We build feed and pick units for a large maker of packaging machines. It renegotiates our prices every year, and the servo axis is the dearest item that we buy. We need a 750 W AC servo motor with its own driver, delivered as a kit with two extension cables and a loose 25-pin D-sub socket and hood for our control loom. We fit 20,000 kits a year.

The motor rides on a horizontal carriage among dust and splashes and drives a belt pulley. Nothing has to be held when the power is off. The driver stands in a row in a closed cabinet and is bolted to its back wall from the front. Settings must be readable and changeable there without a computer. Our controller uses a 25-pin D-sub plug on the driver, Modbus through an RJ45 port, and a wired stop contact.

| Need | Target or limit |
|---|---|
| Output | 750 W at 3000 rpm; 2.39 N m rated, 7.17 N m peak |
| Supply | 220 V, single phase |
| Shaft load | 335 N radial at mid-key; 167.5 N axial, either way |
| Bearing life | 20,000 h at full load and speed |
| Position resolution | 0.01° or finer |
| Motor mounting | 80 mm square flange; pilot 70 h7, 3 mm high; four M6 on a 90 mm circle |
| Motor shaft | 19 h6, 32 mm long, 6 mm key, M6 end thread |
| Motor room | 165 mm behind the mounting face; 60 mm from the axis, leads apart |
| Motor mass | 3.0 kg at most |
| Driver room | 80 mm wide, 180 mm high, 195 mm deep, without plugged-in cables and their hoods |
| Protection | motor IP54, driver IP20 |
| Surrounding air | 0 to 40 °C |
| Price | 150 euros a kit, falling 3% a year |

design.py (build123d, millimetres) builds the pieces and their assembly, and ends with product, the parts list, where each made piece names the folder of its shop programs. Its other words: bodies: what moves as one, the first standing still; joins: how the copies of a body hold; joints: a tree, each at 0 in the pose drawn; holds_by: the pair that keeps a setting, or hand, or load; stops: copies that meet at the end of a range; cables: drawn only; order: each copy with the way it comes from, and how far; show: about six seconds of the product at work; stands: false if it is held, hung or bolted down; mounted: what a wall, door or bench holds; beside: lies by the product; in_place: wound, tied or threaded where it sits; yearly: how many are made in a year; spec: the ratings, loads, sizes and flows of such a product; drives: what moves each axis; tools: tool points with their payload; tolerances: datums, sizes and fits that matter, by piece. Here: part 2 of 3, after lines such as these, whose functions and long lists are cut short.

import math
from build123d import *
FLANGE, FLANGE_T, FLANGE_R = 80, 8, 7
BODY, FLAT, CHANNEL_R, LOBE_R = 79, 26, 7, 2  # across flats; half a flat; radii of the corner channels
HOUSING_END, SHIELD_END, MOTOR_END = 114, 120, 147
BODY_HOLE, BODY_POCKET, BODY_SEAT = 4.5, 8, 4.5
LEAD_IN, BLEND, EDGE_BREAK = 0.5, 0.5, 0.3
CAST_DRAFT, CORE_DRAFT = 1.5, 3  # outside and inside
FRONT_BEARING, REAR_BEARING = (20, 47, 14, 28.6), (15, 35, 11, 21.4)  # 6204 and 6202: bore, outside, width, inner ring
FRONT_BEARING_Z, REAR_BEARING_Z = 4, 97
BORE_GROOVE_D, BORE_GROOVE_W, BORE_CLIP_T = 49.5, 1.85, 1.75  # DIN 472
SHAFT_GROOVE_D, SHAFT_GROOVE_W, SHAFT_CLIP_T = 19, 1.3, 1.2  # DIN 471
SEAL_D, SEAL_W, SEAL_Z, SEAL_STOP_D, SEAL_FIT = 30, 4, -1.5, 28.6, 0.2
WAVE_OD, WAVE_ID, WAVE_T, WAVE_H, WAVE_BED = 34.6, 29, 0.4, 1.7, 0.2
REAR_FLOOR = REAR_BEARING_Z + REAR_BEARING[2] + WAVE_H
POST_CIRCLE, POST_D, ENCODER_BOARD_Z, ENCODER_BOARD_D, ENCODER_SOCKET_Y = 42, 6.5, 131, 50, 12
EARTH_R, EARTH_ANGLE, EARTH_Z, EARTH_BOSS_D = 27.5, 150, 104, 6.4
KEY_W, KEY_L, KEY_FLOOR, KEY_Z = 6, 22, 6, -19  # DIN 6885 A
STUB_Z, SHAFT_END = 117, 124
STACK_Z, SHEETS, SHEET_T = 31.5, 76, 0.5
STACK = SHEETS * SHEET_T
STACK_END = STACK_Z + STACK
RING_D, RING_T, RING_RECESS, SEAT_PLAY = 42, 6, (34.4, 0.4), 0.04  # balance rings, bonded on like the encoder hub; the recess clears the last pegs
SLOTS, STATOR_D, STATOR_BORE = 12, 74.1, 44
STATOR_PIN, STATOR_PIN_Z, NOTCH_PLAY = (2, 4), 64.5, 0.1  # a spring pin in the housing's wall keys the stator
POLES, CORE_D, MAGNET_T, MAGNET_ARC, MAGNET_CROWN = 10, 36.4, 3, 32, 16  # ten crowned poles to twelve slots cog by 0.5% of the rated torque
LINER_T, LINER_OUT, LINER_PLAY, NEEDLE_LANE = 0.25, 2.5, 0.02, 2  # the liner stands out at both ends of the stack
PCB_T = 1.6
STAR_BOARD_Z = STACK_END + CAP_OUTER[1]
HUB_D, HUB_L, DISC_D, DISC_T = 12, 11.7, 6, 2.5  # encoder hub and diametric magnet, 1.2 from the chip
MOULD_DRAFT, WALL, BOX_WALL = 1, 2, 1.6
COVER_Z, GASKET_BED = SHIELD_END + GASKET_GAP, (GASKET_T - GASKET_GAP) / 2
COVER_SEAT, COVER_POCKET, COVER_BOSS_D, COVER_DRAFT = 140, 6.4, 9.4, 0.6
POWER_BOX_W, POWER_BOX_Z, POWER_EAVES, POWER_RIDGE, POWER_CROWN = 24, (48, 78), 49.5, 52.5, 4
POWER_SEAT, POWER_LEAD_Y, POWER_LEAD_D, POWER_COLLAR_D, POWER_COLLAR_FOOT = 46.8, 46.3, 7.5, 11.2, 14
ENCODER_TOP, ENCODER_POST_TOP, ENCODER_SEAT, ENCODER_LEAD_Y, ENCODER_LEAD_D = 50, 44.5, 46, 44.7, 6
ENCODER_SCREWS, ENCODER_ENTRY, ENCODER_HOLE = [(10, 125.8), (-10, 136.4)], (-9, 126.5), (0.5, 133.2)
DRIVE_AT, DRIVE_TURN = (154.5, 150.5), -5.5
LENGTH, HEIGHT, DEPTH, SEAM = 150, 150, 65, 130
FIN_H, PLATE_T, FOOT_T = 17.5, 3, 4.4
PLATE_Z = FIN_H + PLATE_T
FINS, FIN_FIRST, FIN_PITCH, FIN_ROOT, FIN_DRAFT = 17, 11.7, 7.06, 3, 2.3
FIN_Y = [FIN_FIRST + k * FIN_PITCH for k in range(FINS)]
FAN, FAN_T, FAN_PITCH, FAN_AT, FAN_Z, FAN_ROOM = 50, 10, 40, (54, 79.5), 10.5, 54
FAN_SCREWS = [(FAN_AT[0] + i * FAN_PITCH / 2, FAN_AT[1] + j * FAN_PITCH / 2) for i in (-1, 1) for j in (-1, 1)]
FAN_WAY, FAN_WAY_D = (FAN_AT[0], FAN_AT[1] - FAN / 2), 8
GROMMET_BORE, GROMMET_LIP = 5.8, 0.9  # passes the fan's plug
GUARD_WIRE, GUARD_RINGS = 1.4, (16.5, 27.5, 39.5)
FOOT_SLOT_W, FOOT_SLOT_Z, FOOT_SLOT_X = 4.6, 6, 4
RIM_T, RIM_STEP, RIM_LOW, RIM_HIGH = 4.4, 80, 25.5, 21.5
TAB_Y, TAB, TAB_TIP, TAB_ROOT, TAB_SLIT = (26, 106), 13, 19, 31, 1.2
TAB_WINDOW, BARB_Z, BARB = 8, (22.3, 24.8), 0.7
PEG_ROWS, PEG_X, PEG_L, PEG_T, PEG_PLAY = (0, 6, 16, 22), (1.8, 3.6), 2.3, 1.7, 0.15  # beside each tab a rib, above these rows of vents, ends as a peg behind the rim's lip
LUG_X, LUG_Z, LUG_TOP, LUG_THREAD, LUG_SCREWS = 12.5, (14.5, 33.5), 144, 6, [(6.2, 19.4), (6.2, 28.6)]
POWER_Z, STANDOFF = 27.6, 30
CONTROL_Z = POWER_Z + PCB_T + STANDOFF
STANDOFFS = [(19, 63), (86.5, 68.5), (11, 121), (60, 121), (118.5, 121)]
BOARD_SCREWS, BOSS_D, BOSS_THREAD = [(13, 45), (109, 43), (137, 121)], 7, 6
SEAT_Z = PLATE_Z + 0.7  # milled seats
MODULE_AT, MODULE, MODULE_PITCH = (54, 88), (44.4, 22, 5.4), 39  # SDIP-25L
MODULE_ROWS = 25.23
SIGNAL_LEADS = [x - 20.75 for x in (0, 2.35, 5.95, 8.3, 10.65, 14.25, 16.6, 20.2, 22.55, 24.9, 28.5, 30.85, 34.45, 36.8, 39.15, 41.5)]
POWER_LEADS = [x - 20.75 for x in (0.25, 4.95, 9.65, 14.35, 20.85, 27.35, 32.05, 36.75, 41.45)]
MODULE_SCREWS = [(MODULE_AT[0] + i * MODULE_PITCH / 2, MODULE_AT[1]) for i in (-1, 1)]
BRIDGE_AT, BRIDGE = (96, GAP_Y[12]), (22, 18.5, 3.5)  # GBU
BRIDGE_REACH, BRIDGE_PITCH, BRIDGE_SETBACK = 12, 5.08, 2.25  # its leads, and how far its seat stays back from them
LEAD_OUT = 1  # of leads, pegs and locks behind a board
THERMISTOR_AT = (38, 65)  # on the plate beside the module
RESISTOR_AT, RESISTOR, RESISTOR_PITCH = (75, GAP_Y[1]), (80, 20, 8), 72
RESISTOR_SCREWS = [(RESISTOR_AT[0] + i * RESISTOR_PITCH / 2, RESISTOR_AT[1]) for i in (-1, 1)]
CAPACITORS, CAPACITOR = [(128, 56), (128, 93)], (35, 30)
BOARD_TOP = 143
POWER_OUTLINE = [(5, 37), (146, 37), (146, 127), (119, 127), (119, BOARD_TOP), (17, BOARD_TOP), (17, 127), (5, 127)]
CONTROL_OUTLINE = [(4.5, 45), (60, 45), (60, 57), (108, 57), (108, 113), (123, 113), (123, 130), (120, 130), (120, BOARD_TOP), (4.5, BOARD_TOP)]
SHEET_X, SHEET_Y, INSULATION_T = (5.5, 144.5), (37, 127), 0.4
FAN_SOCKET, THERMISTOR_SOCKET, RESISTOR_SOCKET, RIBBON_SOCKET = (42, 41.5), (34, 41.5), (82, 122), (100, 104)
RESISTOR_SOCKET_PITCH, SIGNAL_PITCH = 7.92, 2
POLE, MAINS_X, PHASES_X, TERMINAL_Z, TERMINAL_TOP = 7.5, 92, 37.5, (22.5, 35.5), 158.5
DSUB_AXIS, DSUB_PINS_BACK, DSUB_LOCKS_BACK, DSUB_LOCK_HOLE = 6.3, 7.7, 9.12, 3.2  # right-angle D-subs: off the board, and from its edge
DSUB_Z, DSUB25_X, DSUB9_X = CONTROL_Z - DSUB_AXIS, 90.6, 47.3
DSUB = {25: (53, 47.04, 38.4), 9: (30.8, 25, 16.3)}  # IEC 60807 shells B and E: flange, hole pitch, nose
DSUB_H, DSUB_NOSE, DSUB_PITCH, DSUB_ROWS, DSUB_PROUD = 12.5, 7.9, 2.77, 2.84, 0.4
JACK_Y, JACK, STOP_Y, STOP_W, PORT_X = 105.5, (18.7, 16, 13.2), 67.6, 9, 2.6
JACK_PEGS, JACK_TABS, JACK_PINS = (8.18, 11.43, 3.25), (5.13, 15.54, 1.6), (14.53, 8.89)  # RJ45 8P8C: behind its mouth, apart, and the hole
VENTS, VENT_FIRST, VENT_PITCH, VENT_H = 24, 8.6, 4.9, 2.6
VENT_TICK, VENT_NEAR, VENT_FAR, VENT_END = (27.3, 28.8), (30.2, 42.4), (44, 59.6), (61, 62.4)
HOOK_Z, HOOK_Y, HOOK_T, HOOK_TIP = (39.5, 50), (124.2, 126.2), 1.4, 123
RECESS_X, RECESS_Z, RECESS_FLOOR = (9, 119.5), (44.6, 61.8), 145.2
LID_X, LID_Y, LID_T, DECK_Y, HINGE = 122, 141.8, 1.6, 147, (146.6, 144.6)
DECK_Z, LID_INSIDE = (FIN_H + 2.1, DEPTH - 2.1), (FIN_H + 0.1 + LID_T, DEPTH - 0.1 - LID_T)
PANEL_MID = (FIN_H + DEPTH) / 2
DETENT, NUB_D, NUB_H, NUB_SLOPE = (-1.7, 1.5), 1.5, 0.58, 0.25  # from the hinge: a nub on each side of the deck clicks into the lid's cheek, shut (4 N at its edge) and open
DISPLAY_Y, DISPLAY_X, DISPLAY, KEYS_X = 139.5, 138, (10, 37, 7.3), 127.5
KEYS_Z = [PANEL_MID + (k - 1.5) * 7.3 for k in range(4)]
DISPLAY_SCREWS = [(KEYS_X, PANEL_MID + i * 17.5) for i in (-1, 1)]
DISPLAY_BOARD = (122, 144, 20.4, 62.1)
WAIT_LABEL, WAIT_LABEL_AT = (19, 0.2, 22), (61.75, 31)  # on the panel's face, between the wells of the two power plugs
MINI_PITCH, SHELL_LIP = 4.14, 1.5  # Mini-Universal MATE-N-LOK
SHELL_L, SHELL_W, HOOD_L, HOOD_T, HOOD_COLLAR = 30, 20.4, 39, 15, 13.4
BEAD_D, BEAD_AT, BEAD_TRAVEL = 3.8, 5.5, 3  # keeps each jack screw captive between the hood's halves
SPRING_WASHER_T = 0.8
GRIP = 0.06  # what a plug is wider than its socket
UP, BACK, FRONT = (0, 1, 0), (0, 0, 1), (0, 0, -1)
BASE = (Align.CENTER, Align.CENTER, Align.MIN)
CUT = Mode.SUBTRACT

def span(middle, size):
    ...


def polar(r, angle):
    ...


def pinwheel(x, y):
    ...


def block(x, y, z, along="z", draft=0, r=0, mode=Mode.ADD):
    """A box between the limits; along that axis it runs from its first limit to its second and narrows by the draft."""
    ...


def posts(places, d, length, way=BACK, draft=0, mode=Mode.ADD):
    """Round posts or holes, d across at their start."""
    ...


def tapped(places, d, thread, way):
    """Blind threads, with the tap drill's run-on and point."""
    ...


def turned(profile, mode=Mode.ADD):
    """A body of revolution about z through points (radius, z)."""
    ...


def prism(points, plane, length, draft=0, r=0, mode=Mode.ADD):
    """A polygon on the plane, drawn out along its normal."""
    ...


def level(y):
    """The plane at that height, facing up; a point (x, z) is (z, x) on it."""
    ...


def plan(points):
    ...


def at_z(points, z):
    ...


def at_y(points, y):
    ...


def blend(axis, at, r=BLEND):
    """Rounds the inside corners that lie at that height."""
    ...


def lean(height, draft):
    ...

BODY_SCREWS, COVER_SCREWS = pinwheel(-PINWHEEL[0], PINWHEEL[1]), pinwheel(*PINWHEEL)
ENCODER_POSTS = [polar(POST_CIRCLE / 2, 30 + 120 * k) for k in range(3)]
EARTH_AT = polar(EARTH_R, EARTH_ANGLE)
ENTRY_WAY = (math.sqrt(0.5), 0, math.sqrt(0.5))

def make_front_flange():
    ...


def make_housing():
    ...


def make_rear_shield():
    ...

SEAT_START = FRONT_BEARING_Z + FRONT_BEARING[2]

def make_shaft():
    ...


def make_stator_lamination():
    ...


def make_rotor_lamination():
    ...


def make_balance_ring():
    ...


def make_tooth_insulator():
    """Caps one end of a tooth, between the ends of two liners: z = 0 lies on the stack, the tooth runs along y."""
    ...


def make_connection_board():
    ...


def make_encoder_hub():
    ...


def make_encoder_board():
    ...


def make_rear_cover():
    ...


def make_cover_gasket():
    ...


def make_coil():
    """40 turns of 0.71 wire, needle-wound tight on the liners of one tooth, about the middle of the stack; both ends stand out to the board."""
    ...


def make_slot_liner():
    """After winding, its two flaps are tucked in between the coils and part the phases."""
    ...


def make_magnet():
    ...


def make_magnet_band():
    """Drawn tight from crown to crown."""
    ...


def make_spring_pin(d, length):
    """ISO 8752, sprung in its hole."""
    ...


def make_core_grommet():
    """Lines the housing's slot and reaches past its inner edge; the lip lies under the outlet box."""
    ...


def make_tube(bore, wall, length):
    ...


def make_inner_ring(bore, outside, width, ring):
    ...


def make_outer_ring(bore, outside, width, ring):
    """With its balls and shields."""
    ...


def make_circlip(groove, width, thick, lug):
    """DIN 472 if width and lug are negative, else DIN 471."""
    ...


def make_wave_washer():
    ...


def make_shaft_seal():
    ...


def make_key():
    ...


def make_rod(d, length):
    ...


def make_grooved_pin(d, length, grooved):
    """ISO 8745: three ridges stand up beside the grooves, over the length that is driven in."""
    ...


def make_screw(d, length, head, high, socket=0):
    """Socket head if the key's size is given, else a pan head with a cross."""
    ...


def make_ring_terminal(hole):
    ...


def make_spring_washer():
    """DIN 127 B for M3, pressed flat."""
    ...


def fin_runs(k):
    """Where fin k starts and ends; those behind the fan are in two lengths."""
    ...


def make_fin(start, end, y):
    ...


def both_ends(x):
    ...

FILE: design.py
BRIDGE_SEAT = (span(BRIDGE_AT[0], BRIDGE[0] + 1), (BRIDGE_AT[1] - BRIDGE[1] / 2, BRIDGE_AT[1] + BRIDGE[1] / 2 - BRIDGE_SETBACK))
SEATS = [(span(MODULE_AT[0], MODULE[0] + 2), span(MODULE_AT[1], MODULE[1] - 2)), BRIDGE_SEAT, (span(RESISTOR_AT[0], RESISTOR[0] + 1), span(RESISTOR_AT[1], RESISTOR[1] + 1))]
SEAT_SCREWS = [*RESISTOR_SCREWS, *MODULE_SCREWS, BRIDGE_AT]
PEGS = [(y, RIM_LOW if y < RIM_STEP else RIM_HIGH) for y in (VENT_FIRST + (k + 0.5) * VENT_PITCH for k in PEG_ROWS)]  # y, and the rim's height there


def foot_holes(mode):
    """Slot and hole for the two M4 wall screws."""
    block((-FOOT_SLOT_W, FOOT_SLOT_X + FOOT_SLOT_W / 2), (0, FOOT_T), span(FOOT_SLOT_Z, FOOT_SLOT_W + 0.4), "y", CORE_DRAFT + 2, r=FOOT_SLOT_W / 2, mode=mode)
    posts([(LENGTH - FOOT_SLOT_X - 1, 0, FOOT_SLOT_Z)], FOOT_SLOT_W + 0.7, FOOT_T, UP, CORE_DRAFT + 2, mode)


def heat_sink_blank():
    """Without the holes that are drilled."""
    foot = [(0, 0), (FOOT_T - lean(FIN_H, FIN_DRAFT), 0), (FOOT_T, FIN_H), (FOOT_T - lean(DEPTH - 1 - FIN_H, CAST_DRAFT), DEPTH - 1), (0, DEPTH - 1)]
    with BuildPart() as sink:
        prism(foot, Plane.YZ, LENGTH)
        prism(plan([(0, FIN_H), (0.5, 0), (LENGTH - 0.5, 0), (LENGTH, FIN_H), (LENGTH - 0.7, DEPTH - 1), (0.7, DEPTH - 1)]), level(0), FOOT_T, mode=Mode.INTERSECT)
        block((0, LENGTH), (1, SEAM), (FIN_H, PLATE_Z), draft=CAST_DRAFT)
        add([make_fin(*run, y) for k, y in enumerate(FIN_Y) for run in fin_runs(k)])
        posts(at_z(FAN_SCREWS, FIN_H), BOSS_D + 0.5, FIN_H - FAN_Z, FRONT, 2)
        # rims on which the cover stands, with a seat and a barb for each of its tabs
        for x in both_ends((0, RIM_T)):
            block(x, (1, RIM_STEP), (FIN_H, RIM_LOW), draft=CAST_DRAFT)
            block(x, (RIM_STEP - 2, SEAM), (FIN_H, RIM_HIGH), draft=CAST_DRAFT)
            block(x, span(TAB_Y[1], TAB + 2), (FIN_H, RIM_LOW), draft=CAST_DRAFT)
        for y in TAB_Y:
            for x in both_ends((-1, WALL + 0.2)):
                block(x, span(y, TAB + 2 * TAB_SLIT), (TAB_TIP - 0.3, RIM_LOW), mode=CUT)
            barb = [(WALL + 0.3, BARB_Z[0]), (WALL - BARB, BARB_Z[0]), (WALL - BARB, BARB_Z[0] + 0.6), (WALL + 0.3, BARB_Z[1])]
            for points in (barb, [(LENGTH - x, z) for x, z in barb]):
                prism(plan(points), level(y - TAB_WINDOW / 2 + 0.5), TAB_WINDOW - 1)
        # earth lug, cored from behind
        block((0, LUG_X), (FIN_Y[-1], LUG_TOP), (FIN_H, LUG_Z[0]), draft=CAST_DRAFT)
        block((0, LUG_X), (SEAM - 2, LUG_TOP), (FIN_H, RIM_HIGH), draft=1)
        block((0, LUG_X), (SEAM, LUG_TOP), (FIN_H, LUG_Z[1]), draft=1)
        block((2.6, LUG_X - 2.6), (SEAM + 2.2, LUG_TOP - LUG_THREAD), (LUG_Z[1], FIN_H + 0.5), draft=2.5, r=1.5, mode=CUT)
        # seats and bosses for the electronics
        for x, y in SEATS:
            block(x, y, (PLATE_Z, SEAT_Z))
        posts(at_z(STANDOFFS + BOARD_SCREWS, PLATE_Z), BOSS_D, POWER_Z - PLATE_Z, BACK, 2)
        blend(Axis.Z, PLATE_Z)
        for y, rim in PEGS:
            for x in both_ends((PEG_X[0] - PEG_PLAY, RIM_T + 0.8)):
                block(x, span(y, PEG_T + 0.9), (rim, rim - PEG_L), draft=CORE_DRAFT, mode=CUT)  # pocket behind the lip
        foot_holes(CUT)
    return sink.part


def make_heat_sink():
    with BuildPart() as sink:
        add(heat_sink_blank())
        posts(at_y(LUG_SCREWS, LUG_TOP), 4, LUG_THREAD + 1.5, (0, -1, 0), mode=CUT)  # M4
        tapped(at_z(STANDOFFS + BOARD_SCREWS, POWER_Z), 3, BOSS_THREAD, FRONT)
        posts(at_z(SEAT_SCREWS, SEAT_Z), 3, SEAT_Z - FIN_H, FRONT, mode=CUT)  # M3
        posts([(*THERMISTOR_AT, PLATE_Z)], 3, PLATE_T, FRONT, mode=CUT)  # M3
        posts(at_z(FAN_SCREWS, PLATE_Z), 3, PLATE_Z - FAN_Z, FRONT, mode=CUT)  # M3
        posts([(*FAN_WAY, PLATE_Z)], FAN_WAY_D, PLATE_T, FRONT, mode=CUT)
    return sink.part


def vent_slots(ports):
    """Each slot of an end wall as (y, z) limits."""
    slots = []
    for y in (VENT_FIRST + k * VENT_PITCH for k in range(VENTS)):
        shift = 5.2 * any(abs(y - tab) < TAB / 2 + 3.5 for tab in TAB_Y)
        beside = ports and (abs(y - JACK_Y) < JACK[1] / 2 + 2.5 or abs(y - STOP_Y) < STOP_W / 2 + 3)
        columns = [(VENT_TICK[0] + shift, VENT_TICK[1] + shift), (VENT_NEAR[0] + shift, VENT_NEAR[1])] + ([] if beside else [VENT_FAR, VENT_END])
        slots += [(span(y, VENT_H), z) for z in columns]
    return slots + [(HOOK_Y, (HOOK_Z[0] - 0.3, HOOK_Z[1] + 0.3))] + [(span(y, TAB_WINDOW), (BARB_Z[0] - 0.1, BARB_Z[1] + 0.4)) for y in TAB_Y]


def end_wall_outline():
    """(y, z) of the cover's end walls, with their tabs."""
    low, high, points = RIM_LOW + 0.2, RIM_HIGH + 0.2, []
    for y, edge in zip(TAB_Y, (low, high)):
        a, b = span(y, TAB)
        points += [(a - TAB_SLIT, edge), (a - TAB_SLIT, TAB_ROOT), (a, TAB_ROOT), (a, TAB_TIP), (b, TAB_TIP), (b, TAB_ROOT), (b + TAB_SLIT, TAB_ROOT), (b + TAB_SLIT, edge)]
        if edge == low:
            points += [(RIM_STEP + 0.2, low), (RIM_STEP + 0.2, high)]
    return [(FOOT_T, DEPTH), (FOOT_T, low), *points, (SEAM, high), (SEAM, DEPTH)]


COVER_INSIDE = [(WALL, TAB_TIP), (WALL + lean(DEPTH - WALL - TAB_TIP, COVER_DRAFT), DEPTH - WALL)]
COVER_INSIDE += [(LENGTH - x, z) for x, z in COVER_INSIDE[::-1]]


def pegged_ribs(y, tip):
    """One on each end wall; the chamfer at the tip draws the wall in behind the lip."""
    (outer, inner), top = PEG_X, DEPTH - 1
    side = [(outer, top), (outer, tip + 1.2), (outer + 0.8, tip), (inner, tip), (inner + lean(top - tip, COVER_DRAFT), top)]
    with BuildPart(mode=Mode.PRIVATE) as pair:
        for points in (side, [(LENGTH - x, z) for x, z in side]):
            prism(plan(points), level(y - PEG_T), 2 * PEG_T)
        block((-5, LENGTH + 5), span(y, PEG_T), (top, tip), draft=0.5, mode=Mode.INTERSECT)
    add(pair.part)


def make_drive_cover():
    ports = [(span(JACK_Y, JACK[1] + 0.8), (CONTROL_Z - JACK[2] - 0.4, CONTROL_Z + 0.4)), (span(STOP_Y, STOP_W + 1), (CONTROL_Z - 9, CONTROL_Z + 0.6))]
    with BuildPart() as cover:
        prism(end_wall_outline(), Plane.YZ, LENGTH)
        prism(plan(COVER_INSIDE), level(0), HEIGHT, mode=CUT)
        fillet(cover.edges().filter_by(Axis.Y).group_by(Axis.Z)[-1], 1)
        blend(Axis.Z, DEPTH - WALL)
        for y, rim in PEGS:
            pegged_ribs(y, rim + 0.2 - PEG_L)
        for x, openings in ((0, vent_slots(True) + ports), (LENGTH - 3, vent_slots(False))):
            with BuildSketch(Plane.YZ.offset(x)):
                add([Pos(sum(y) / 2, sum(z) / 2) * Face.make_rect(y[1] - y[0], z[1] - z[0]) for y, z in openings])
            extrude(amount=3, mode=CUT)
    return cover.part


def panel_outline(inset, end=LENGTH):
    """(x, z), with the corner that the earth lug takes."""
    x, z = LUG_X + 0.5 + inset, LUG_Z[1] + 0.5 + inset
    return [(x, FIN_H + inset), (end - inset, FIN_H + inset), (end - inset, DEPTH - inset), (inset, DEPTH - inset), (inset, z), (x, z)]


TERMINAL_WINDOWS = [span(MAINS_X, 5 * POLE + 0.5), span(PHASES_X, 3 * POLE + 3.5)]
WINDOW_Z = (TERMINAL_Z[0] - 0.4, TERMINAL_Z[1] + 0.4)
PANEL_FLOOR = RECESS_FLOOR - 1.6
PANEL_RIBS = (28, 63.4)
PANEL_BLEND, PANEL_CORNER = WALL / 2, 1.3  # inside, where the panel's walls meet and in its upright corners


def panel_rooms(mode):
    """The panel's inside: under its rim, under its face and under the deck."""
    with BuildPart(mode=Mode.PRIVATE) as low:
        block((LID_X - 5, LENGTH - WALL), (SEAM, LID_Y - WALL), (FIN_H + WALL, DEPTH - WALL), "y", COVER_DRAFT)
        upright = low.edges().filter_by_position(Axis.Y, SEAM + 1, LID_Y - WALL - 1).group_by(Axis.X)[-1]
        fillet(upright + low.edges().filter_by(Axis.X).group_by(Axis.Y)[-1], PANEL_BLEND)
    add(low.part, mode=mode)
    prism(plan(panel_outline(WALL, LID_X - 0.5)), level(SEAM), HEIGHT - WALL - SEAM, COVER_DRAFT, PANEL_CORNER, mode)
    block((LID_X - 5, LENGTH - WALL - 0.3), (LID_Y - WALL, DECK_Y - WALL), (DECK_Z[0] + WALL, DECK_Z[1] - WALL), "y", MOULD_DRAFT, mode=mode)


NUB_AT = (HINGE[0] + DETENT[0], HINGE[1] + DETENT[1])
DIMPLES = [NUB_AT, (HINGE[0] - DETENT[1], HINGE[1] + DETENT[0])]  # where the nub lies with the lid shut, and open by 90 degrees


def nubs(places, play=0, mode=Mode.ADD):
    """On both sides of the deck, with flanks at 45 degrees; with play they are the dimples."""
    r, high = NUB_D / 2 + play, NUB_H + play
    with BuildPart(mode=Mode.PRIVATE) as nub:
        turned([(0, -0.3), (r, -0.3), (r, high - NUB_SLOPE - play), (r - NUB_SLOPE - play, high), (0, high)])
    with Locations(*[Plane((*p, z), z_dir=out).location for p in places for z, out in zip(DECK_Z, (FRONT, BACK))]):
        add(nub.part, mode=mode)


def make_front_panel():
    ceiling, deck = HEIGHT - WALL, DECK_Y - WALL
    with BuildPart() as panel:
        prism(plan(panel_outline(0)), level(SEAM), HEIGHT - SEAM, COVER_DRAFT, r=0.6)
        block((LID_X - 0.5, LENGTH + 5), (HEIGHT, LID_Y), (0, DEPTH + 5), "y", MOULD_DRAFT, mode=CUT)
        block((LID_X - 2, LENGTH - 0.3), (LID_Y, DECK_Y), DECK_Z, "y", MOULD_DRAFT)  # deck under the lid
        fillet(panel.edges().filter_by(Axis.Z).filter_by_position(Axis.Y, DECK_Y - 0.1, DECK_Y + 0.1).sort_by(Axis.X)[-1], 2)
        panel_rooms(CUT)
        # recess for the D-subs, and wells for the two power plugs
        block((RECESS_X[0] - 1.8, LID_X - 1), (ceiling, PANEL_FLOOR), (RECESS_Z[0] - 1.8, DEPTH - 1), "y", MOULD_DRAFT)
        for x in TERMINAL_WINDOWS:
            block((x[0] - 1.6, x[1] + 1.6), (ceiling, PANEL_FLOOR), (FIN_H + 1, WINDOW_Z[1] + 1.6), "y", MOULD_DRAFT)
        fillet([e for e in panel.edges() if round(e.bounding_box().max.Y, 1) in (ceiling, deck, PANEL_FLOOR) and e.is_interior], PANEL_BLEND)
        block(RECESS_X, (HEIGHT, RECESS_FLOOR), RECESS_Z, "y", MOULD_DRAFT, mode=CUT)
        for y in (RECESS_FLOOR, DECK_Y):
            blend(Axis.Y, y, PANEL_BLEND)
        for x, pins in ((DSUB25_X, 25), (DSUB9_X, 9)):
            block(span(x, DSUB[pins][1] + 6.4), (RECESS_FLOOR, PANEL_FLOOR), span(DSUB_Z, DSUB_NOSE + 2), "y", MOULD_DRAFT, r=2, mode=CUT)
        for x in TERMINAL_WINDOWS:
            block(x, (HEIGHT, PANEL_FLOOR), WINDOW_Z, "y", MOULD_DRAFT, mode=CUT)
        # hooks at both ends and ribs behind the cover's edge
        hook = [(WALL + 0.35, HOOK_TIP), (WALL + 0.2 + HOOK_T, HOOK_TIP), (WALL + 0.5 + HOOK_T, LID_Y - 1), (1, LID_Y - 1), (1, SEAM), (WALL + 0.35, SEAM),
                (WALL + 0.35, HOOK_Y[1] - 0.1), (WALL - 0.4, HOOK_Y[1] - 0.1), (WALL - 0.4, HOOK_Y[1] - 0.6), (WALL + 0.35, HOOK_Y[0])]
        near = [(x, ceiling + 1 if y == LID_Y - 1 else y) for x, y in hook]
        far = [(LENGTH - x, deck + 0.5 if y == LID_Y - 1 else y) for x, y in hook]
        for points in (near, far):
            with BuildPart(mode=Mode.PRIVATE) as tongue:
                prism(points, Plane.XY.offset(HOOK_Z[0] - 1), HOOK_Z[1] - HOOK_Z[0] + 2)
                block((-5, LENGTH + 5), (HEIGHT, HOOK_TIP), (HOOK_Z[0] - 0.2, HOOK_Z[1] + 0.2), "y", COVER_DRAFT, mode=Mode.INTERSECT)
            add(tongue.part)
            root = panel.edges(Select.LAST).filter_by(Axis.Z).group_by(Axis.Y)[-1]
            fillet(root.sort_by_distance((LENGTH / 2, HEIGHT, PANEL_MID))[0], BLEND)
        for x in PANEL_RIBS:
            block(span(x, 1.6), (PANEL_FLOOR + 1, SEAM - 2.5), (DEPTH - WALL - 1.9, DEPTH - WALL - 0.05), "y", 0.5)
            block(span(x, 1.3), (PANEL_FLOOR + 1, SEAM), (DEPTH - WALL - 1, DEPTH - 1), "y", 0.5)
        # display window, key holes, screw bosses and hinge knuckles
        block(span(DISPLAY_X, DISPLAY[0] + 0.6), (DECK_Y, deck - PANEL_BLEND), span(PANEL_MID, DISPLAY[1] + 0.6), "y", mode=CUT)
        block(span(KEYS_X, 7), (DECK_Y, DECK_Y - 0.6), span(PANEL_MID, 29), "y", CORE_DRAFT, r=2, mode=CUT)  # the keys stand 1.1 out of this well
        posts([(KEYS_X, deck, z) for z in KEYS_Z], 4, WALL, UP, mode=CUT)
        posts(at_y(DISPLAY_SCREWS, deck), 4.8, deck - DISPLAY_Y, (0, -1, 0), MOULD_DRAFT)
        posts(at_y(DISPLAY_SCREWS, DISPLAY_Y), 1.8, 5.8, UP, 0.5, CUT)
        for z, way in ((DECK_Z[0], 1), (DECK_Z[1], -1)):
            block((HINGE[0] - 2.2, LENGTH - 1.5), (deck + 0.5, HINGE[1] - 2.2), sorted((z + way, z + 5.2 * way)), "y", MOULD_DRAFT)
            posts([(*HINGE, z)], 2, 4.1, (0, 0, way), mode=CUT)
        nubs([NUB_AT])
    return panel.part


def make_display_lid():
    reach = HINGE[1] - LID_Y
    with BuildPart() as lid:
        block((LID_X, HINGE[0] + reach), (LID_Y, HEIGHT), (FIN_H + 0.1, DEPTH - 0.1), "y", COVER_DRAFT)
        fillet(lid.edges().filter_by(Axis.Z).group_by(Axis.Y)[0].sort_by(Axis.X)[-1], reach - 0.1)
        block((LID_X - 5, LENGTH + 5), (LID_Y, HEIGHT - LID_T), LID_INSIDE, "y", COVER_DRAFT, mode=CUT)
        fillet(lid.edges().filter_by(Axis.X).group_by(Axis.Y)[-1], 0.6)
        blend(Axis.Y, HEIGHT - LID_T)
        posts([(*HINGE, 0)], 2.15, DEPTH, mode=CUT)
        nubs(DIMPLES, 0.02, CUT)
    return lid.part


SHEET_HOLES = [*((p, BOSS_D + 1) for p in STANDOFFS + BOARD_SCREWS), (FAN_WAY, FAN_WAY_D + 2.4)]
SHEET_WINDOWS = [((x0 - 0.5, x1 + 0.5), (y0 - 0.5, y1 + 0.5)) for (x0, x1), (y0, y1) in SEATS[:2]] + [((THERMISTOR_AT[0] - 4, THERMISTOR_AT[0] + 14), span(THERMISTOR_AT[1], 8))]


def make_insulating_sheet():
    with BuildPart() as sheet:
        block(SHEET_X, SHEET_Y, (0, INSULATION_T), r=2)
        for place, d in SHEET_HOLES:
            posts([(*place, 0)], d, INSULATION_T, mode=CUT)
        for x, y in SHEET_WINDOWS:
            block(x, y, (0, INSULATION_T), r=0.5, mode=CUT)
    return sheet.part


BRIDGE_PINS = [(BRIDGE_AT[0] + (k - 1.5) * BRIDGE_PITCH, BRIDGE_AT[1] + BRIDGE_REACH) for k in range(4)]
CAPACITOR_PINS = [(x, at[1]) for at in CAPACITORS for x in span(at[0], 10)]
RESISTOR_PINS = [(x, RESISTOR_SOCKET[1]) for x in span(RESISTOR_SOCKET[0], RESISTOR_SOCKET_PITCH)]
MODULE_PINS = [(MODULE_AT[0] + x, MODULE_AT[1] + MODULE_ROWS / 2) for x in POWER_LEADS]
GATE_PINS = [(MODULE_AT[0] + x, MODULE_AT[1] - MODULE_ROWS / 2) for x in SIGNAL_LEADS]
BRIDGE_HOLE, CAPACITOR_HOLE, RESISTOR_HOLE, MODULE_HOLE, GATE_HOLE = 1.6, 2, 1.7, 1.5, 1.1


def make_power_board():
    with BuildPart() as board:
        prism(POWER_OUTLINE, Plane.XY, PCB_T, r=1)
        posts(at_z(STANDOFFS + BOARD_SCREWS, 0), 3.2, PCB_T, mode=CUT)
        posts(at_z(MODULE_SCREWS + [BRIDGE_AT], 0), 6.4, PCB_T, mode=CUT)  # a driver reaches the screws through these
        posts(at_z([FAN_WAY], 0), 7, PCB_T, mode=CUT)  # passes the fan's and the thermistor's plug
        for pins, d in ((BRIDGE_PINS, BRIDGE_HOLE), (CAPACITOR_PINS, CAPACITOR_HOLE), (RESISTOR_PINS, RESISTOR_HOLE), (MODULE_PINS, MODULE_HOLE), (GATE_PINS, GATE_HOLE)):
            posts(at_z(pins, 0), d, PCB_T, mode=CUT)
    return board.part


def flipped(points):
    """Places on the control board, whose parts face the power board."""
    return [(-x, y) for x, y in points]


DSUB_LOCKS = [(x, BOARD_TOP - DSUB_LOCKS_BACK) for middle, pins in ((DSUB25_X, 25), (DSUB9_X, 9)) for x in span(middle, DSUB[pins][1])]
PORT_HOLES = [(DSUB_LOCKS, DSUB_LOCK_HOLE), *(([(PORT_X + back, y) for y in span(JACK_Y, apart)], d) for back, apart, d in (JACK_PEGS, JACK_TABS))]


def make_control_board():
    with BuildPart() as board:
        prism(flipped(CONTROL_OUTLINE), Plane.XY, PCB_T, r=1)
        for places, d in ((STANDOFFS, 3.2), *PORT_HOLES):
            posts(at_z(flipped(places), 0), d, PCB_T, mode=CUT)
    return board.part


def on_display(x, z):
    """A place on the display board, whose parts face up."""
    return z, x


def make_display_board():
    x0, x1, z0, z1 = DISPLAY_BOARD
    with BuildPart() as board:
        block((z0, z1), (x0, x1), (0, PCB_T), r=1)
        posts(at_z([on_display(*p) for p in DISPLAY_SCREWS], 0), 2.4, PCB_T, mode=CUT)
    return board.part


# ================================================================ drive: bought pieces
FAN_BORE, FAN_HUB, FAN_BLADES, FAN_ARM = 47.2, 25, 7, 2


def make_fan_frame():
    with BuildPart() as frame:
        block(span(0, FAN), span(0, FAN), (0, FAN_T), r=4.2)
        posts([(0, 0, 0)], FAN_BORE, FAN_T, mode=CUT)
        posts([(0, 0, 0)], FAN_HUB, FAN_ARM)
        with PolarLocations((FAN_BORE + FAN_HUB) / 4, 3, -90):
            Box((FAN_BORE - FAN_HUB) / 2 + 1.5, 3.8, FAN_ARM, align=BASE)
        posts(at_z(pinwheel(FAN_PITCH / 2, FAN_PITCH / 2), 0), 4.3, FAN_T, mode=CUT)
        block(span(0, 2.5), (-FAN, 1 - FAN_HUB / 2), (0, 1.4), mode=CUT)  # channel for the leads
    return frame.part


def make_fan_rotor():
    low, high, tip = FAN_ARM + 0.4, FAN_T - 0.5, FAN_BORE / 2 - 0.7
    with BuildPart() as blade:
        for r, angle in ((FAN_HUB / 2 - 0.6, 48), (tip + 2, 28)):
            c, s = polar(1, angle)
            half = 0.47 * (high - low - 0.8) / s
            with BuildSketch(Plane((r, 0, (low + high) / 2), (0, c, s), (1, 0, 0))):
                with BuildLine():
                    ThreePointArc((-half, 0), (0, 0.14 * half + 0.8), (half, 0))
                    ThreePointArc((half, 0), (0, 0.14 * half), (-half, 0))
                make_face()
        loft()
        posts([(0, 0, low)], 2 * tip, high - low, mode=Mode.INTERSECT)
    with BuildPart() as rotor:
        posts([(0, 0, low)], FAN_HUB, high - low)
        fillet(rotor.edges().group_by(Axis.Z)[-1], 1)
        with PolarLocations(0, FAN_BLADES):
            add(blade.part)
    return rotor.part


def make_fan_guard():
    """Three rings welded on two bent wires, whose ends are eyes."""
    r, corner, waist = GUARD_WIRE / 2, FAN_PITCH / 2, 3.6
    with BuildPart() as leg:
        with BuildLine(Plane.XY.offset(r)) as path:
            FilletPolyline((corner - 1.7, corner - 1.7), (waist - 1.5, 0), (corner - 1.7, 1.7 - corner), radius=4)
        with BuildSketch(Plane(path.line @ 0, z_dir=path.line % 0)):
            Circle(r - 0.02)
        sweep()
        with Locations((corner, corner, r), (corner, -corner, r)):
            Torus(1.7 + r, r)
    with BuildPart() as guard:
        with PolarLocations(0, 2):
            add(leg.part)
        with Locations((0, 0, GUARD_WIRE + r - 0.3)):
            for d in GUARD_RINGS:
                Torus(d / 2, r)
    return guard.part


def make_grommet():
    """Pushed into its hole from inside, until its tapered lip springs out behind the plate."""
    r, bore = FAN_WAY_D / 2, GROMMET_BORE / 2
    with BuildPart() as grommet:
        turned([(bore, -PLATE_T - 1.2), (r - 0.4, -PLATE_T - 1.2), (r + GROMMET_LIP / 2, -PLATE_T), (r, -PLATE_T), (r, 0), (r + GROMMET_LIP, 0), (r + GROMMET_LIP, 1.2), (bore, 1.2)])
    return grommet.part


def stepped_lead(wide, shoulder, start):
    """It rises from that height over the seat; the board lies on its shoulder, and its tip passes through."""
    under = POWER_Z - SEAT_Z - start
    Box(shoulder, 0.5, under, align=BASE)
    Box(wide, 0.5, under + PCB_T + LEAD_OUT, align=BASE)


def make_power_module():
    with BuildPart() as module:
        block(span(0, MODULE[0]), span(0, MODULE[1]), (0, MODULE[2]), r=1)
        posts([(x, 0, 0) for x in span(0, MODULE_PITCH)], 3.4, MODULE[2], mode=CUT)
        for side, leads, shoulder in ((1, POWER_LEADS, 2), (-1, SIGNAL_LEADS, 1.4)):
            with Locations(*[(x, side * MODULE_ROWS / 2, 3) for x in leads]):
                stepped_lead(0.7, shoulder, 3)
                with Locations((0, -side, 0)):
                    Box(0.7, 2, 0.5, align=BASE)
    return module.part


def make_bridge():
    with BuildPart() as bridge:
        block(span(0, BRIDGE[0]), span(0, BRIDGE[1]), (0, BRIDGE[2]), r=0.5)
        posts([(0, 0, 0)], 3.4, BRIDGE[2], mode=CUT)
        with Locations((0, BRIDGE_REACH - 1.35, 1.8)):
            with GridLocations(BRIDGE_PITCH, 0, 4, 1):
                Box(2, 3.2, 0.5, align=BASE)
                with Locations((0, 1.35, 0)):
                    stepped_lead(1.1, 2, 1.8)
    return bridge.part


def make_resistor():
    with BuildPart() as resistor:
        block(span(0, RESISTOR[0]), span(0, RESISTOR[1]), (0, 1.5), r=2)
        block(span(0, RESISTOR_PITCH - 9), span(0, RESISTOR[1]), (0, RESISTOR[2]), draft=5)
        posts([(x, 0, 0) for x in span(0, RESISTOR_PITCH)], 3.4, 1.5, mode=CUT)
        add(make_resistor_core(), mode=CUT)
    return resistor.part


def make_resistor_core():
    """The winding, potted in cement in its case; the leads come out of it."""
    with BuildPart() as core:
        block(span(0, RESISTOR_PITCH - 14), span(0, RESISTOR[1] - 5), (1.5, RESISTOR[2]), r=1)
    return core.part


def make_capacitor():
    with BuildPart() as can:
        posts([(0, 0, 0)], *CAPACITOR)
        fillet(can.edges().group_by(Axis.Z)[-1], 1.5)
        posts([(0, 0, CAPACITOR[1])], CAPACITOR[0] - 8, 0.3, FRONT, mode=CUT)
    return can.part


def make_standoff():
    flats, stud, undercut = 5.5, 6, 0.75
    with BuildPart() as standoff:
        Cylinder(0.59 * flats, STANDOFF, align=BASE)
        chamfer(standoff.edges().filter_by(GeomType.CIRCLE), 0.08 * flats)
        with BuildSketch():
            RegularPolygon(flats / 2, 6, major_radius=False, rotation=30)
        extrude(amount=STANDOFF, mode=Mode.INTERSECT)
        posts([(0, 0, STANDOFF)], 3, stud, FRONT, mode=CUT)
        posts([(0, 0, 0)], 2.35, undercut, FRONT)
        posts([(0, 0, -undercut)], 3, stud - undercut, FRONT)
        chamfer(standoff.edges().group_by(Axis.Z)[0], 0.3)
    return standoff.part


def make_stacking_header():
    with BuildPart() as header:
        for z in (0, STANDOFF - 11):
            block(span(0, 25.4), span(0, 5.08), (z, z + 2.5))
        with GridLocations(2.54, 2.54, 10, 2):
            Box(0.64, 0.64, STANDOFF - 2.5, align=BASE)
    return header.part


def make_stacking_socket():
    with BuildPart() as socket:
        block(span(0, 25.4), span(0, 5), (0, 8.5))
        with Locations((0, 0, 2)):
            with GridLocations(2.54, 2.54, 10, 2):
                Box(0.7, 0.7, 6.5, align=BASE, mode=CUT)
    return socket.part


NOSE_Z = (POWER_Z + PCB_T + 0.9, TERMINAL_Z[1])


def make_terminal_header(poles):
    """y = 0 is its mouth."""
    with BuildPart() as header:
        block(span(0, poles * POLE + 0.6), (-12, 0), (POWER_Z + PCB_T, NOSE_Z[1] + 1.2))
        for k in range(poles):
            block(span((k - (poles - 1) / 2) * POLE, 6), (-8, 0), NOSE_Z, mode=CUT)
    return header.part


def make_terminal_plug(poles):
    """Spring terminals: the wires enter from +y, beside the slots for the lever."""
    xs, top = [(k - (poles - 1) / 2) * POLE for k in range(poles)], TERMINAL_TOP - BOARD_TOP
    with BuildPart() as plug:
        block(span(0, poles * POLE - 0.5), (0, top), TERMINAL_Z, "y", r=0.6)
        for x in xs:
            block(span(x, 6 + GRIP), (-7.8, 0), NOSE_Z)
            block(span(x, 3.4), (top - 6, top), (TERMINAL_Z[0] + 1.6, TERMINAL_Z[0] + 4.4), mode=CUT)
            block(span(x, 1.8), (top - 8.5, top - 4), (TERMINAL_Z[0], TERMINAL_Z[0] + 2), mode=CUT)
        posts([(x, top, TERMINAL_Z[1] - 4) for x in xs], 3.6, 9, (0, -1, 0), mode=CUT)
    return plug.part


def make_lever():
    """Parked in a slot of the plug; y = 0 is the plug's top, z = 0 its front."""
    with BuildPart() as lever:
        prism([(0, 4.4), (1.8, 4.4), (1.8, -1), (0.4, -2.8), (-13.5, -10), (-14.6, -8.2), (-1, -0.6), (0, -0.2)], Plane.YZ.offset(-3), 6)
        block(span(0, 3.4 + GRIP), (-5.5, 0), (1.6, 4.4))
    return lever.part


def d_nose(wide, high, z, length, mode=Mode.ADD):
    """The D: its sides lean by ten degrees."""
    step = lean(high, 10)
    prism([(-wide / 2 - 0.4, high / 2), (-wide / 2 - 0.4 + step, -high / 2), (wide / 2 + 0.4 - step, -high / 2), (wide / 2 + 0.4, high / 2)], Plane.XY.offset(z), length, r=high / 4, mode=mode)


def d_contacts(pins, z):
    return [((k - (n - 1) / 2) * DSUB_PITCH, y, z) for n, y in ((pins // 2 + 1, DSUB_ROWS / 2), (pins // 2, -DSUB_ROWS / 2)) for k in range(n)]


def make_dsub_shell(pins, jackposts=False):
    """The flange's front lies on z = 0, the nose points to +z."""
    flange, pitch, nose = DSUB[pins]
    with BuildPart() as shell:
        block(span(0, flange), span(0, DSUB_H), (-0.8, 0), r=1)
        d_nose(nose, DSUB_NOSE, 0, 5.9)
        d_nose(nose + 2.4, DSUB_NOSE + 2.4, -4.6, 3.8)
        d_nose(nose - 1, DSUB_NOSE - 1, -4.6, 10.5, CUT)
        if jackposts:
            with BuildSketch():
                with GridLocations(pitch, 0, 2, 1):
                    RegularPolygon(2.4, 6, major_radius=False)
            extrude(amount=5.9)
            lock = -DSUB_LOCKS_BACK - DSUB_PROUD
            for x in span(0, pitch):  # the posts screw into brackets, whose locks are soldered in the board
                block(span(x, 5), (-DSUB_AXIS, 2.5), (-2.8, -0.8))
                block(span(x, 5), (-DSUB_AXIS, 1.5 - DSUB_AXIS), (lock - 2.8, -0.8))
                posts([(x, -DSUB_AXIS, lock)], DSUB_LOCK_HOLE - 0.1, PCB_T + LEAD_OUT, (0, -1, 0))
        posts([(x, 0, -0.8) for x in span(0, pitch)], 2.3 if jackposts else 3.05, 7, mode=CUT)
    return shell.part


def make_dsub_insert(pins, male=False, angled=False):
    with BuildPart() as insert:
        d_nose(DSUB[pins][2] - 1, DSUB_NOSE - 1, -4.6, 4.8 if male else 10.7)
        if male:
            posts(d_contacts(pins, 0), 1, 5.4)
        else:
            posts(d_contacts(pins, 1), 1.2, 5.1, mode=CUT)
        if angled:
            block(span(0, DSUB[pins][2] + 3), span(0, 2 * DSUB_AXIS), (-12.5, -4.6))
        else:
            posts(d_contacts(pins, -4.6), 1.4, 3.5, FRONT)  # solder cups
    return insert.part


def make_jack():
    """RJ45, shielded; x = 0 is its mouth, z = 0 the board."""
    with BuildPart() as jack:
        block((0, JACK[0]), span(0, JACK[1]), (0, -JACK[2]))
        block((0, 15), span(0, 11.9), (-9 - 2.8, -2.8 - 2), mode=CUT)
        block((0, 15), span(0, 6.2), (-5, -3), mode=CUT)
        block((0, 15), span(0, 4), (-3, -1.6), mode=CUT)
        posts([(JACK_PEGS[0], y, 0) for y in span(0, JACK_PEGS[1])], JACK_PEGS[2] - 0.1, PCB_T + LEAD_OUT)
        for y in span(0, JACK_TABS[1]):
            block(span(JACK_TABS[0], JACK_TABS[2] - 0.3), span(y, 0.3), (0, PCB_T + LEAD_OUT))  # the shield's tabs
    return jack.part


def make_stop_header():
    with BuildPart() as header:
        block((0, 9.2), span(0, STOP_W), (0, -7.2))
        block((0, 6.8), span(0, STOP_W - 1.6), (-0.9, -6.3), mode=CUT)
    return header.part


def make_stop_plug():
    with BuildPart() as plug:
        block((0, 6.6), span(0, STOP_W - 1.6 + GRIP), (-0.9, -6.3))
        block((0, -PORT_X), span(0, STOP_W - 0.6), (0, -8.2))
        block((-PORT_X - 0.2, -PORT_X - 9), span(0, STOP_W), (0.2, -10.8), "x", r=0.8)
        block((-PORT_X - 0.2, -PORT_X), span(0, STOP_W - 0.6), (0, -8.2))
        for y in span(0, 3.81):
            posts([(-PORT_X - 4.6, y, -10.8)], 2.9, 2.5, mode=CUT)  # clamp screws
            block((-PORT_X - 9, -PORT_X - 3), span(y, 2.6), (-1.6, -5), mode=CUT)  # wire entries
    return plug.part


def make_wait_label():
    """Lies on y = 0."""
    wide, thick, high = WAIT_LABEL
    with BuildPart() as label:
        block(span(0, wide), (0, thick), span(0, high), "y", r=1)
    return label.part


def make_display():
    with BuildPart() as display:
        block(span(0, DISPLAY[1]), span(0, DISPLAY[0]), (0, DISPLAY[2]))
        with BuildSketch(Plane.XY.offset(DISPLAY[2])):
            with GridLocations(DISPLAY[1] / 5, 0, 5, 1):
                with GridLocations(0, 3.3, 1, 3):
                    Rectangle(2.8, 0.7)
                with GridLocations(3.9, 3.3, 2, 2):
                    Rectangle(0.7, 2.4)
        extrude(amount=-0.1, mode=CUT)
    return display.part


def make_tact_switch():
    """PTS645, with a gull wing at each corner."""
    with BuildPart() as switch:
        block(span(0, 6), span(0, 6), (0, 3.5))
        posts([(0, 0, 3.5)], 3.5, 4.5)
        for x in span(0, 4.5):
            block(span(x, 0.7), span(0, 9), (0, 0.3))
    return switch.part


# ================================================================ plugs: the cable enters at the origin, the nose points to +x
def mini_cells(n, x):
    return [(x, (i - (n - 1) / 2) * MINI_PITCH, (j - (n - 1) / 2) * MINI_PITCH) for i in range(n) for j in range(n)]

def make_mini_plug(n):
    size = n * MINI_PITCH + 1.4
    with BuildPart() as plug:
        block((0, 14), span(0, size), span(0, size))
        block((0, SHELL_LIP), span(0, size + 2), span(0, size))  # lips for a strain relief
        for _, y, z in mini_cells(n, 0):
            block((14, 23.6), span(y, 3.5), span(z, 3.5), "x", r=0.6)
        posts(mini_cells(n, 0), 2.4, 10, (1, 0, 0), mode=CUT)
        posts(mini_cells(n, 15), 2.4, 9, (1, 0, 0), mode=CUT)
        prism([(size / 2, 10), (size / 2, 12.5), (size / 2 + 1.2, 12.5), (size / 2 + 1.2, 21), (size / 2 + 2.6, 19), (size / 2 + 2.6, 4), (size / 2 + 1.2, 4), (size / 2 + 1.2, 10)],
              Plane((0, -1.7, 0), BACK, UP), 3.4)  # latch
    return plug.part


def make_mini_cap(n):
    size = n * MINI_PITCH + 1.4
    with BuildPart() as cap:
        block((0, 14), span(0, size), span(0, size))
        block((0, SHELL_LIP), span(0, size + 2), span(0, size))
        block((12, 24), span(0, size + 2), span(0, size + 2), "x", r=0.6)
        block((14, 24), span(0, size - 0.6), span(0, size - 0.6), mode=CUT)
        posts(mini_cells(n, 0), 2.4, 10, (1, 0, 0), mode=CUT)
        prism([(size / 2, 17), (size / 2 + 2.4, 17), (size / 2 + 2.4, 18), (size / 2, 22)], Plane((0, -1.7, 0), BACK, UP), 3.4)  # catch
    return cap.part


SHELL_SCREWS, SHELL_HOLD = [(3.6, y) for y in span(0, 13)], 8


def make_clamp_shell():
    """One half of the strain relief, which grips a 3 x 3 housing at one end and the cable at the other."""
    size = 3 * MINI_PITCH + 1.4
    with BuildPart() as half:
        prism([(0, 0), (4.6, 0), (4.6, 9), (size / 2 + 1.2, 18), (size / 2 + 1.2, SHELL_L), (0, SHELL_L)], Plane((0, -SHELL_W / 2, 0), BACK, UP), SHELL_W)
        block((SHELL_L - SHELL_HOLD, SHELL_L), span(0, size), (0, size / 2), mode=CUT)
        block((8, SHELL_L - SHELL_HOLD), span(0, size - 1), (0, 3.2), mode=CUT)
        block((SHELL_L - 5, SHELL_L), span(0, 9), (0, size), mode=CUT)
        block((SHELL_L - SHELL_HOLD - 1, SHELL_L), span(0, SHELL_W), (0, 0.8), mode=CUT)  # slot in each side
        posts([(0, 0, 0)], ENCODER_LEAD_D, 8, (1, 0, 0), mode=CUT)
        posts(at_z(SHELL_SCREWS, 2.6), 4.6, 3, mode=CUT)
        block((SHELL_L - SHELL_HOLD, SHELL_L - SHELL_HOLD + SHELL_LIP), span(0, size + 2), (0, size / 2), mode=CUT)
        for place, d in zip(at_z(SHELL_SCREWS, 0), (2.2, 2.4)):  # one screw from each side
            posts([place], d, 3, mode=CUT)
    return half.part


def hood_sizes(pins):
    """Widths over the body and at the cable's end, and where the screws lie."""
    wide = DSUB[pins][1] - 7
    return wide, min(wide - 3, 28), [(19, y) for y in span(0, max(wide - 9, 11.4))]


def make_hood(pins):
    """One half of a D-sub hood."""
    flange, pitch, nose = DSUB[pins]
    wide, tail, screws = hood_sizes(pins)
    top = HOOD_T / 2
    side = [(0, tail / 2), (12, wide / 2), (HOOD_L - 3, wide / 2), (HOOD_L - 3, wide / 2 - 4.5), (HOOD_L, wide / 2 - 4.5)]
    with BuildPart() as half:
        prism([*side, *[(x, -y) for x, y in side[::-1]]], Plane.XY, top)
        chamfer(half.faces().sort_by(Axis.Z)[-1].edges(), 0.7)
        block((HOOD_L - 13, HOOD_L - 2), span(0, flange), (0, DSUB_H / 2 + 0.6))  # ears
        block((3, HOOD_L - 8), span(0, tail - 4), (0, top - 1.8), mode=CUT)
        posts(at_z(screws, 0), 4.6, top - 1)  # bosses
        posts(at_z(screws, top - 3.8), 6.2, 2.8)
        block((HOOD_L - 13, HOOD_L), span(0, nose + 3.6), (0, DSUB_NOSE / 2 + 1.3), mode=CUT)
        block((HOOD_L - 3.8, HOOD_L - 3), span(0, flange), (0, DSUB_H / 2), mode=CUT)  # groove for the flange
        if pins == 25:
            with BuildSketch(Plane.YZ):  # collar round the cable
                Circle(HOOD_COLLAR / 2)
                split(bisect_by=Plane.XZ, keep=Keep.BOTTOM)
            extrude(amount=-1)
        else:
            for x, y in screws:  # the screws' pockets are open to the sides
                block(span(x, 4.6), (y, 2 * y), (top - 2.5, top), mode=CUT)
        posts([(-1, 0, 0)], 11 if pins == 25 else ENCODER_LEAD_D + 0.5, 4, (1, 0, 0), mode=CUT)
        posts([(HOOD_L - 13, y, 0) for y in span(0, pitch)], 2.9, 13, (1, 0, 0), mode=CUT)
        posts([(HOOD_L - 13 + BEAD_AT - BEAD_TRAVEL, y, 0) for y in span(0, pitch)], BEAD_D + 0.2, BEAD_TRAVEL + 1.1, (1, 0, 0), mode=CUT)
        block((23, 31), span(0, wide - 14 if pins == 25 else wide - 5), (top - 0.8, top), mode=CUT)  # field for a label
        if pins == 25:
            prism([(6, -7), (6, 7), (14, 12), (19.5, 12), (19.5, -12), (14, -12)], Plane.XY.offset(top - 0.3), 0.3, mode=CUT)
        posts(at_z(screws, top - 2.5), 4.8, 2.5, mode=CUT)
        for place, d in zip(at_z(screws, 0), (2.2, 2.4)):  # one screw from each side
            posts([place], d, top, mode=CUT)
    return half.part


def make_jack_screw():
    with BuildPart() as screw:
        add(make_screw(2.8, 13, 5, 3))
        posts([(0, 0, -BEAD_AT)], BEAD_D, 1, FRONT)
    return screw.part


# ================================================================ where things stand
def aim(at, heading, rise=0, roll=0):
    return Pos(*at) * Rot(0, 0, heading) * Rot(0, -rise, 0) * Rot(roll, 0, 0)


def facing(at, way, x=None):
    return Plane(origin=at, x_dir=x, z_dir=way).location


def spot(place, point):
    return [round(v, 3) for v in (place * Pos(*point)).position]


def way(place, direction):
    return [round(v, 5) for v in (place * Pos(*direction)).position - place.position]


UPRIGHT = facing((0, 0, 0), (0, 1, 0), (-1, 0, 0))
MOTOR = Pos(0, 0, FLANGE / 2) * UPRIGHT
DRIVE = Pos(*DRIVE_AT) * Rot(0, 0, DRIVE_TURN) * UPRIGHT
TOP_Z = POWER_Z + PCB_T
FAN_PLACE = DRIVE * facing((*FAN_AT, FAN_Z), FRONT, (-1, 0, 0))
CONTROL_PLACE = DRIVE * Pos(0, 0, CONTROL_Z + PCB_T) * Rot(0, 180, 0)
THERMISTOR = DRIVE * Pos(*THERMISTOR_AT, PLATE_Z)
DISPLAY_PLACE = DRIVE * facing((0, DISPLAY_Y - PCB_T, 0), UP, BACK)
EARTH_TERMINAL = MOTOR * facing((*EARTH_AT, EARTH_Z), FRONT, (*polar(1, EARTH_ANGLE - 90), 0))
POWER_ENTRY = MOTOR * Pos(0, POWER_LEAD_Y, POWER_BOX_Z[0] - 3)
SIGNAL_ENTRY = MOTOR * facing((ENCODER_ENTRY[0], ENCODER_LEAD_Y, ENCODER_ENTRY[1]), ENTRY_WAY, (1, 0, -1))
POWER_PLUG = aim((84, 97, 5.5), 38)
ENCODER_SHELL = aim((139, 86.5, 11), 18, 0, 18)
POWER_CAP = aim((-83, 240, 117), 211, 2, 25)
ENCODER_CAP = aim((-9, 255, 133), 228, 40, 30)
DRIVE_HOOD = aim((-173, 264, 99), 57, 45, 20)
PHASE_PLUG = aim((-128, 241, 107), 63, 24) * Rot(0, 0, 90) * Pos(0, BOARD_TOP - TERMINAL_TOP, 4 - TERMINAL_Z[1])
LOOSE_EARTH = aim((-112, 252, 91), 235, 0)
LOOSE_HOOD = aim((215, 116, HOOD_T / 2), 122)
LOOSE_DSUB = Pos(154.5, 45.5, DSUB_H / 2) * Rot(0, 0, -6) * Rot(90, 0, 0)
HOODED = facing((HOOD_L - 3, 0, 0), (1, 0, 0), (0, 1, 0))
HALVES = (Location(), Rot(180, 0, 0))
SOCKETS = {  # size and place
    "Encoder": ((9, 4.6, 5), MOTOR * facing((0, ENCODER_SOCKET_Y, ENCODER_BOARD_Z + PCB_T + 2.3), UP, (1, 0, 0))),
    "Fan": ((5, 4.6, 5), DRIVE * Pos(*FAN_SOCKET, TOP_Z)),
    "Thermistor": ((6, 4.6, 5), DRIVE * Pos(*THERMISTOR_SOCKET, TOP_Z)),
    "Resistor": ((12, 7, 9), DRIVE * Pos(*RESISTOR_SOCKET, TOP_Z)),
    "Ribbon": ((12, 4.6, 5), DRIVE * facing((*RIBBON_SOCKET, CONTROL_Z), FRONT, (1, 0, 0))),
    "Display": ((12, 4.6, 5), DRIVE * facing((DISPLAY_X, DISPLAY_Y - PCB_T, PANEL_MID), (0, -1, 0), FRONT)),
}
RIBBON_WIRES = [(k - 2) * SIGNAL_PITCH for k in range(5)]  # pins 1 to 5 along either socket: the ribbon runs pin to pin


def ribbon_pins(name, board):
    """Where these pins lie on the board that stands at that place."""
    return [spot(board.inverse() * SOCKETS[name][1], (x, 0, 0))[:2] for x in RIBBON_WIRES]


def along(ends):
    a, b = map(Vector, ends)
    return facing(a, b - a), (b - a).length


if __name__ == "__main__":
    stator_sheet, rotor_sheet, cap, coil, liner, magnet = make_stator_lamination(), make_rotor_lamination(), make_tooth_insulator(), make_coil(), make_slot_liner(), make_magnet()
    ring, standoff, capacitor, shell, hood9, hood25, switch = make_balance_ring(), make_standoff(), make_capacitor(), make_clamp_shell(), make_hood(9), make_hood(25), make_tact_switch()
    m4x115, m3x25, m25x10, m3x6_button = make_screw(4, 115, 7, 4, 3), make_screw(3, 25, 5.5, 3, 2.5), make_screw(2.5, 10, 4.5, 2.5, 2), make_screw(3, 6, 5.7, 1.65, 2)
    m3x6, m3x8, m3x10, m3x20, m4x8 = [*(make_screw(3, n, 5.6, 2.4) for n in (6, 8, 10, 20)), make_screw(4, 8, 8, 3.1)]
    tapper, hood_screw, pin, washer3, washer4 = make_screw(2.2, 6.5, 4.2, 1.8), make_screw(2.2, 9.5, 4.2, 1.8), make_grooved_pin(2, 6, 3), make_tube(3.2, 1.9, 0.5), make_tube(4.3, 2.35, 0.8)
    spring_washer, jack_screw = make_spring_washer(), make_jack_screw()
    teeth = [Rot(0, 0, k * 360 / SLOTS) for k in range(SLOTS)]
    guard_z = FAN_Z - FAN_T - GUARD_WIRE
    dsub_at = {pins: DRIVE * facing((x, BOARD_TOP + DSUB_PROUD, DSUB_Z), UP, (1, 0, 0)) for pins, x in ((25, DSUB25_X), (9, DSUB9_X))}
    assembly = Compound(children=[
        MOTOR * make_housing(),  # Housing-1
        MOTOR * facing((0, BODY / 2 - STATOR_PIN[1], STATOR_PIN_Z), UP, BACK) * make_spring_pin(*STATOR_PIN),  # Stator pin-1
        MOTOR * make_core_grommet(),  # Core grommet-1
        MOTOR * make_front_flange(),  # Front flange-1
        MOTOR * make_rear_shield(),  # Rear shield-1
        *[MOTOR * facing((*p, BODY_SEAT), FRONT) * m4x115 for p in BODY_SCREWS],  # Body screw
        *[MOTOR * Pos(0, 0, STACK_Z + k * SHEET_T) * stator_sheet for k in range(SHEETS)],  # Stator lamination
        *[MOTOR * t * Rot(0, 0, 180 / SLOTS) * Pos(0, 0, STACK_Z - LINER_OUT) * liner for t in teeth],  # Slot liner
        *[MOTOR * t * end * cap for end in (Pos(0, 0, STACK_Z) * Rot(0, 180, 0), Pos(0, 0, STACK_END)) for t in teeth],  # Tooth insulator
        *[MOTOR * t * Pos(0, 0, STACK_Z + STACK / 2) * coil for t in teeth],  # Coil
        MOTOR * Pos(0, 0, STAR_BOARD_Z) * make_connection_board(),  # Connection board-1
        MOTOR * make_shaft(),  # Shaft-1
        MOTOR * facing((0, KEY_FLOOR, KEY_Z), UP, BACK) * make_key(),  # Key-1
        *[MOTOR * Pos(0, 0, z) * ring for z in (STACK_Z - RING_T, STACK_END)],  # Balance ring
        *[MOTOR * Pos(0, 0, STACK_Z + k * SHEET_T) * rotor_sheet for k in range(SHEETS)],  # Rotor lamination
        *[MOTOR * Rot(0, 0, k * 360 / POLES) * Pos(0, 0, STACK_Z) * magnet for k in range(POLES)],  # Magnet
        MOTOR * Pos(0, 0, STACK_Z) * make_magnet_band(),  # Magnet band-1
        MOTOR * Pos(0, 0, FRONT_BEARING_Z) * make_inner_ring(*FRONT_BEARING),  # Front inner ring-1
        MOTOR * Pos(0, 0, FRONT_BEARING_Z) * make_outer_ring(*FRONT_BEARING),  # Front outer ring-1
        MOTOR * Pos(0, 0, REAR_BEARING_Z) * make_inner_ring(*REAR_BEARING),  # Rear inner ring-1
        MOTOR * Pos(0, 0, REAR_BEARING_Z) * make_outer_ring(*REAR_BEARING),  # Rear outer ring-1
        MOTOR * Pos(0, 0, SEAT_START) * make_circlip(BORE_GROOVE_D, -4.4, BORE_CLIP_T, -6.4),  # Bore circlip-1
        MOTOR * Pos(0, 0, FRONT_BEARING_Z - SHAFT_CLIP_T) * make_circlip(SHAFT_GROOVE_D, 2.6, SHAFT_CLIP_T, 4),  # Shaft circlip-1
        MOTOR * Pos(0, 0, REAR_FLOOR - WAVE_H) * make_wave_washer(),  # Wave washer-1
        MOTOR * Pos(0, 0, SEAL_Z) * make_shaft_seal(),  # Shaft seal-1
        EARTH_TERMINAL * make_ring_terminal(3.2),  # Earth terminal-1
        EARTH_TERMINAL * Pos(0, 0, 0.75) * Rot(0, 0, 180) * spring_washer,  # Spring washer-1
        EARTH_TERMINAL * Pos(0, 0, 0.75 + SPRING_WASHER_T) * m3x6,  # Short screw-1
        MOTOR * Pos(0, 0, STUB_Z) * make_encoder_hub(),  # Encoder hub-1
        MOTOR * Pos(0, 0, STUB_Z + HUB_L - DISC_T) * make_rod(DISC_D, DISC_T),  # Encoder magnet-1
        MOTOR * Pos(0, 0, ENCODER_BOARD_Z + PCB_T) * Rot(0, 180, 0) * make_encoder_board(),  # Encoder board-1
        *[MOTOR * Pos(*p, ENCODER_BOARD_Z + PCB_T) * m3x6 for p in ENCODER_POSTS],  # Short screw
        MOTOR * Pos(0, 0, SHIELD_END - GASKET_BED) * make_cover_gasket(),  # Cover gasket-1
        MOTOR * make_rear_cover(),  # Rear cover-1
        *[MOTOR * Pos(*p, COVER_SEAT) * m3x25 for p in COVER_SCREWS],  # Cover screw
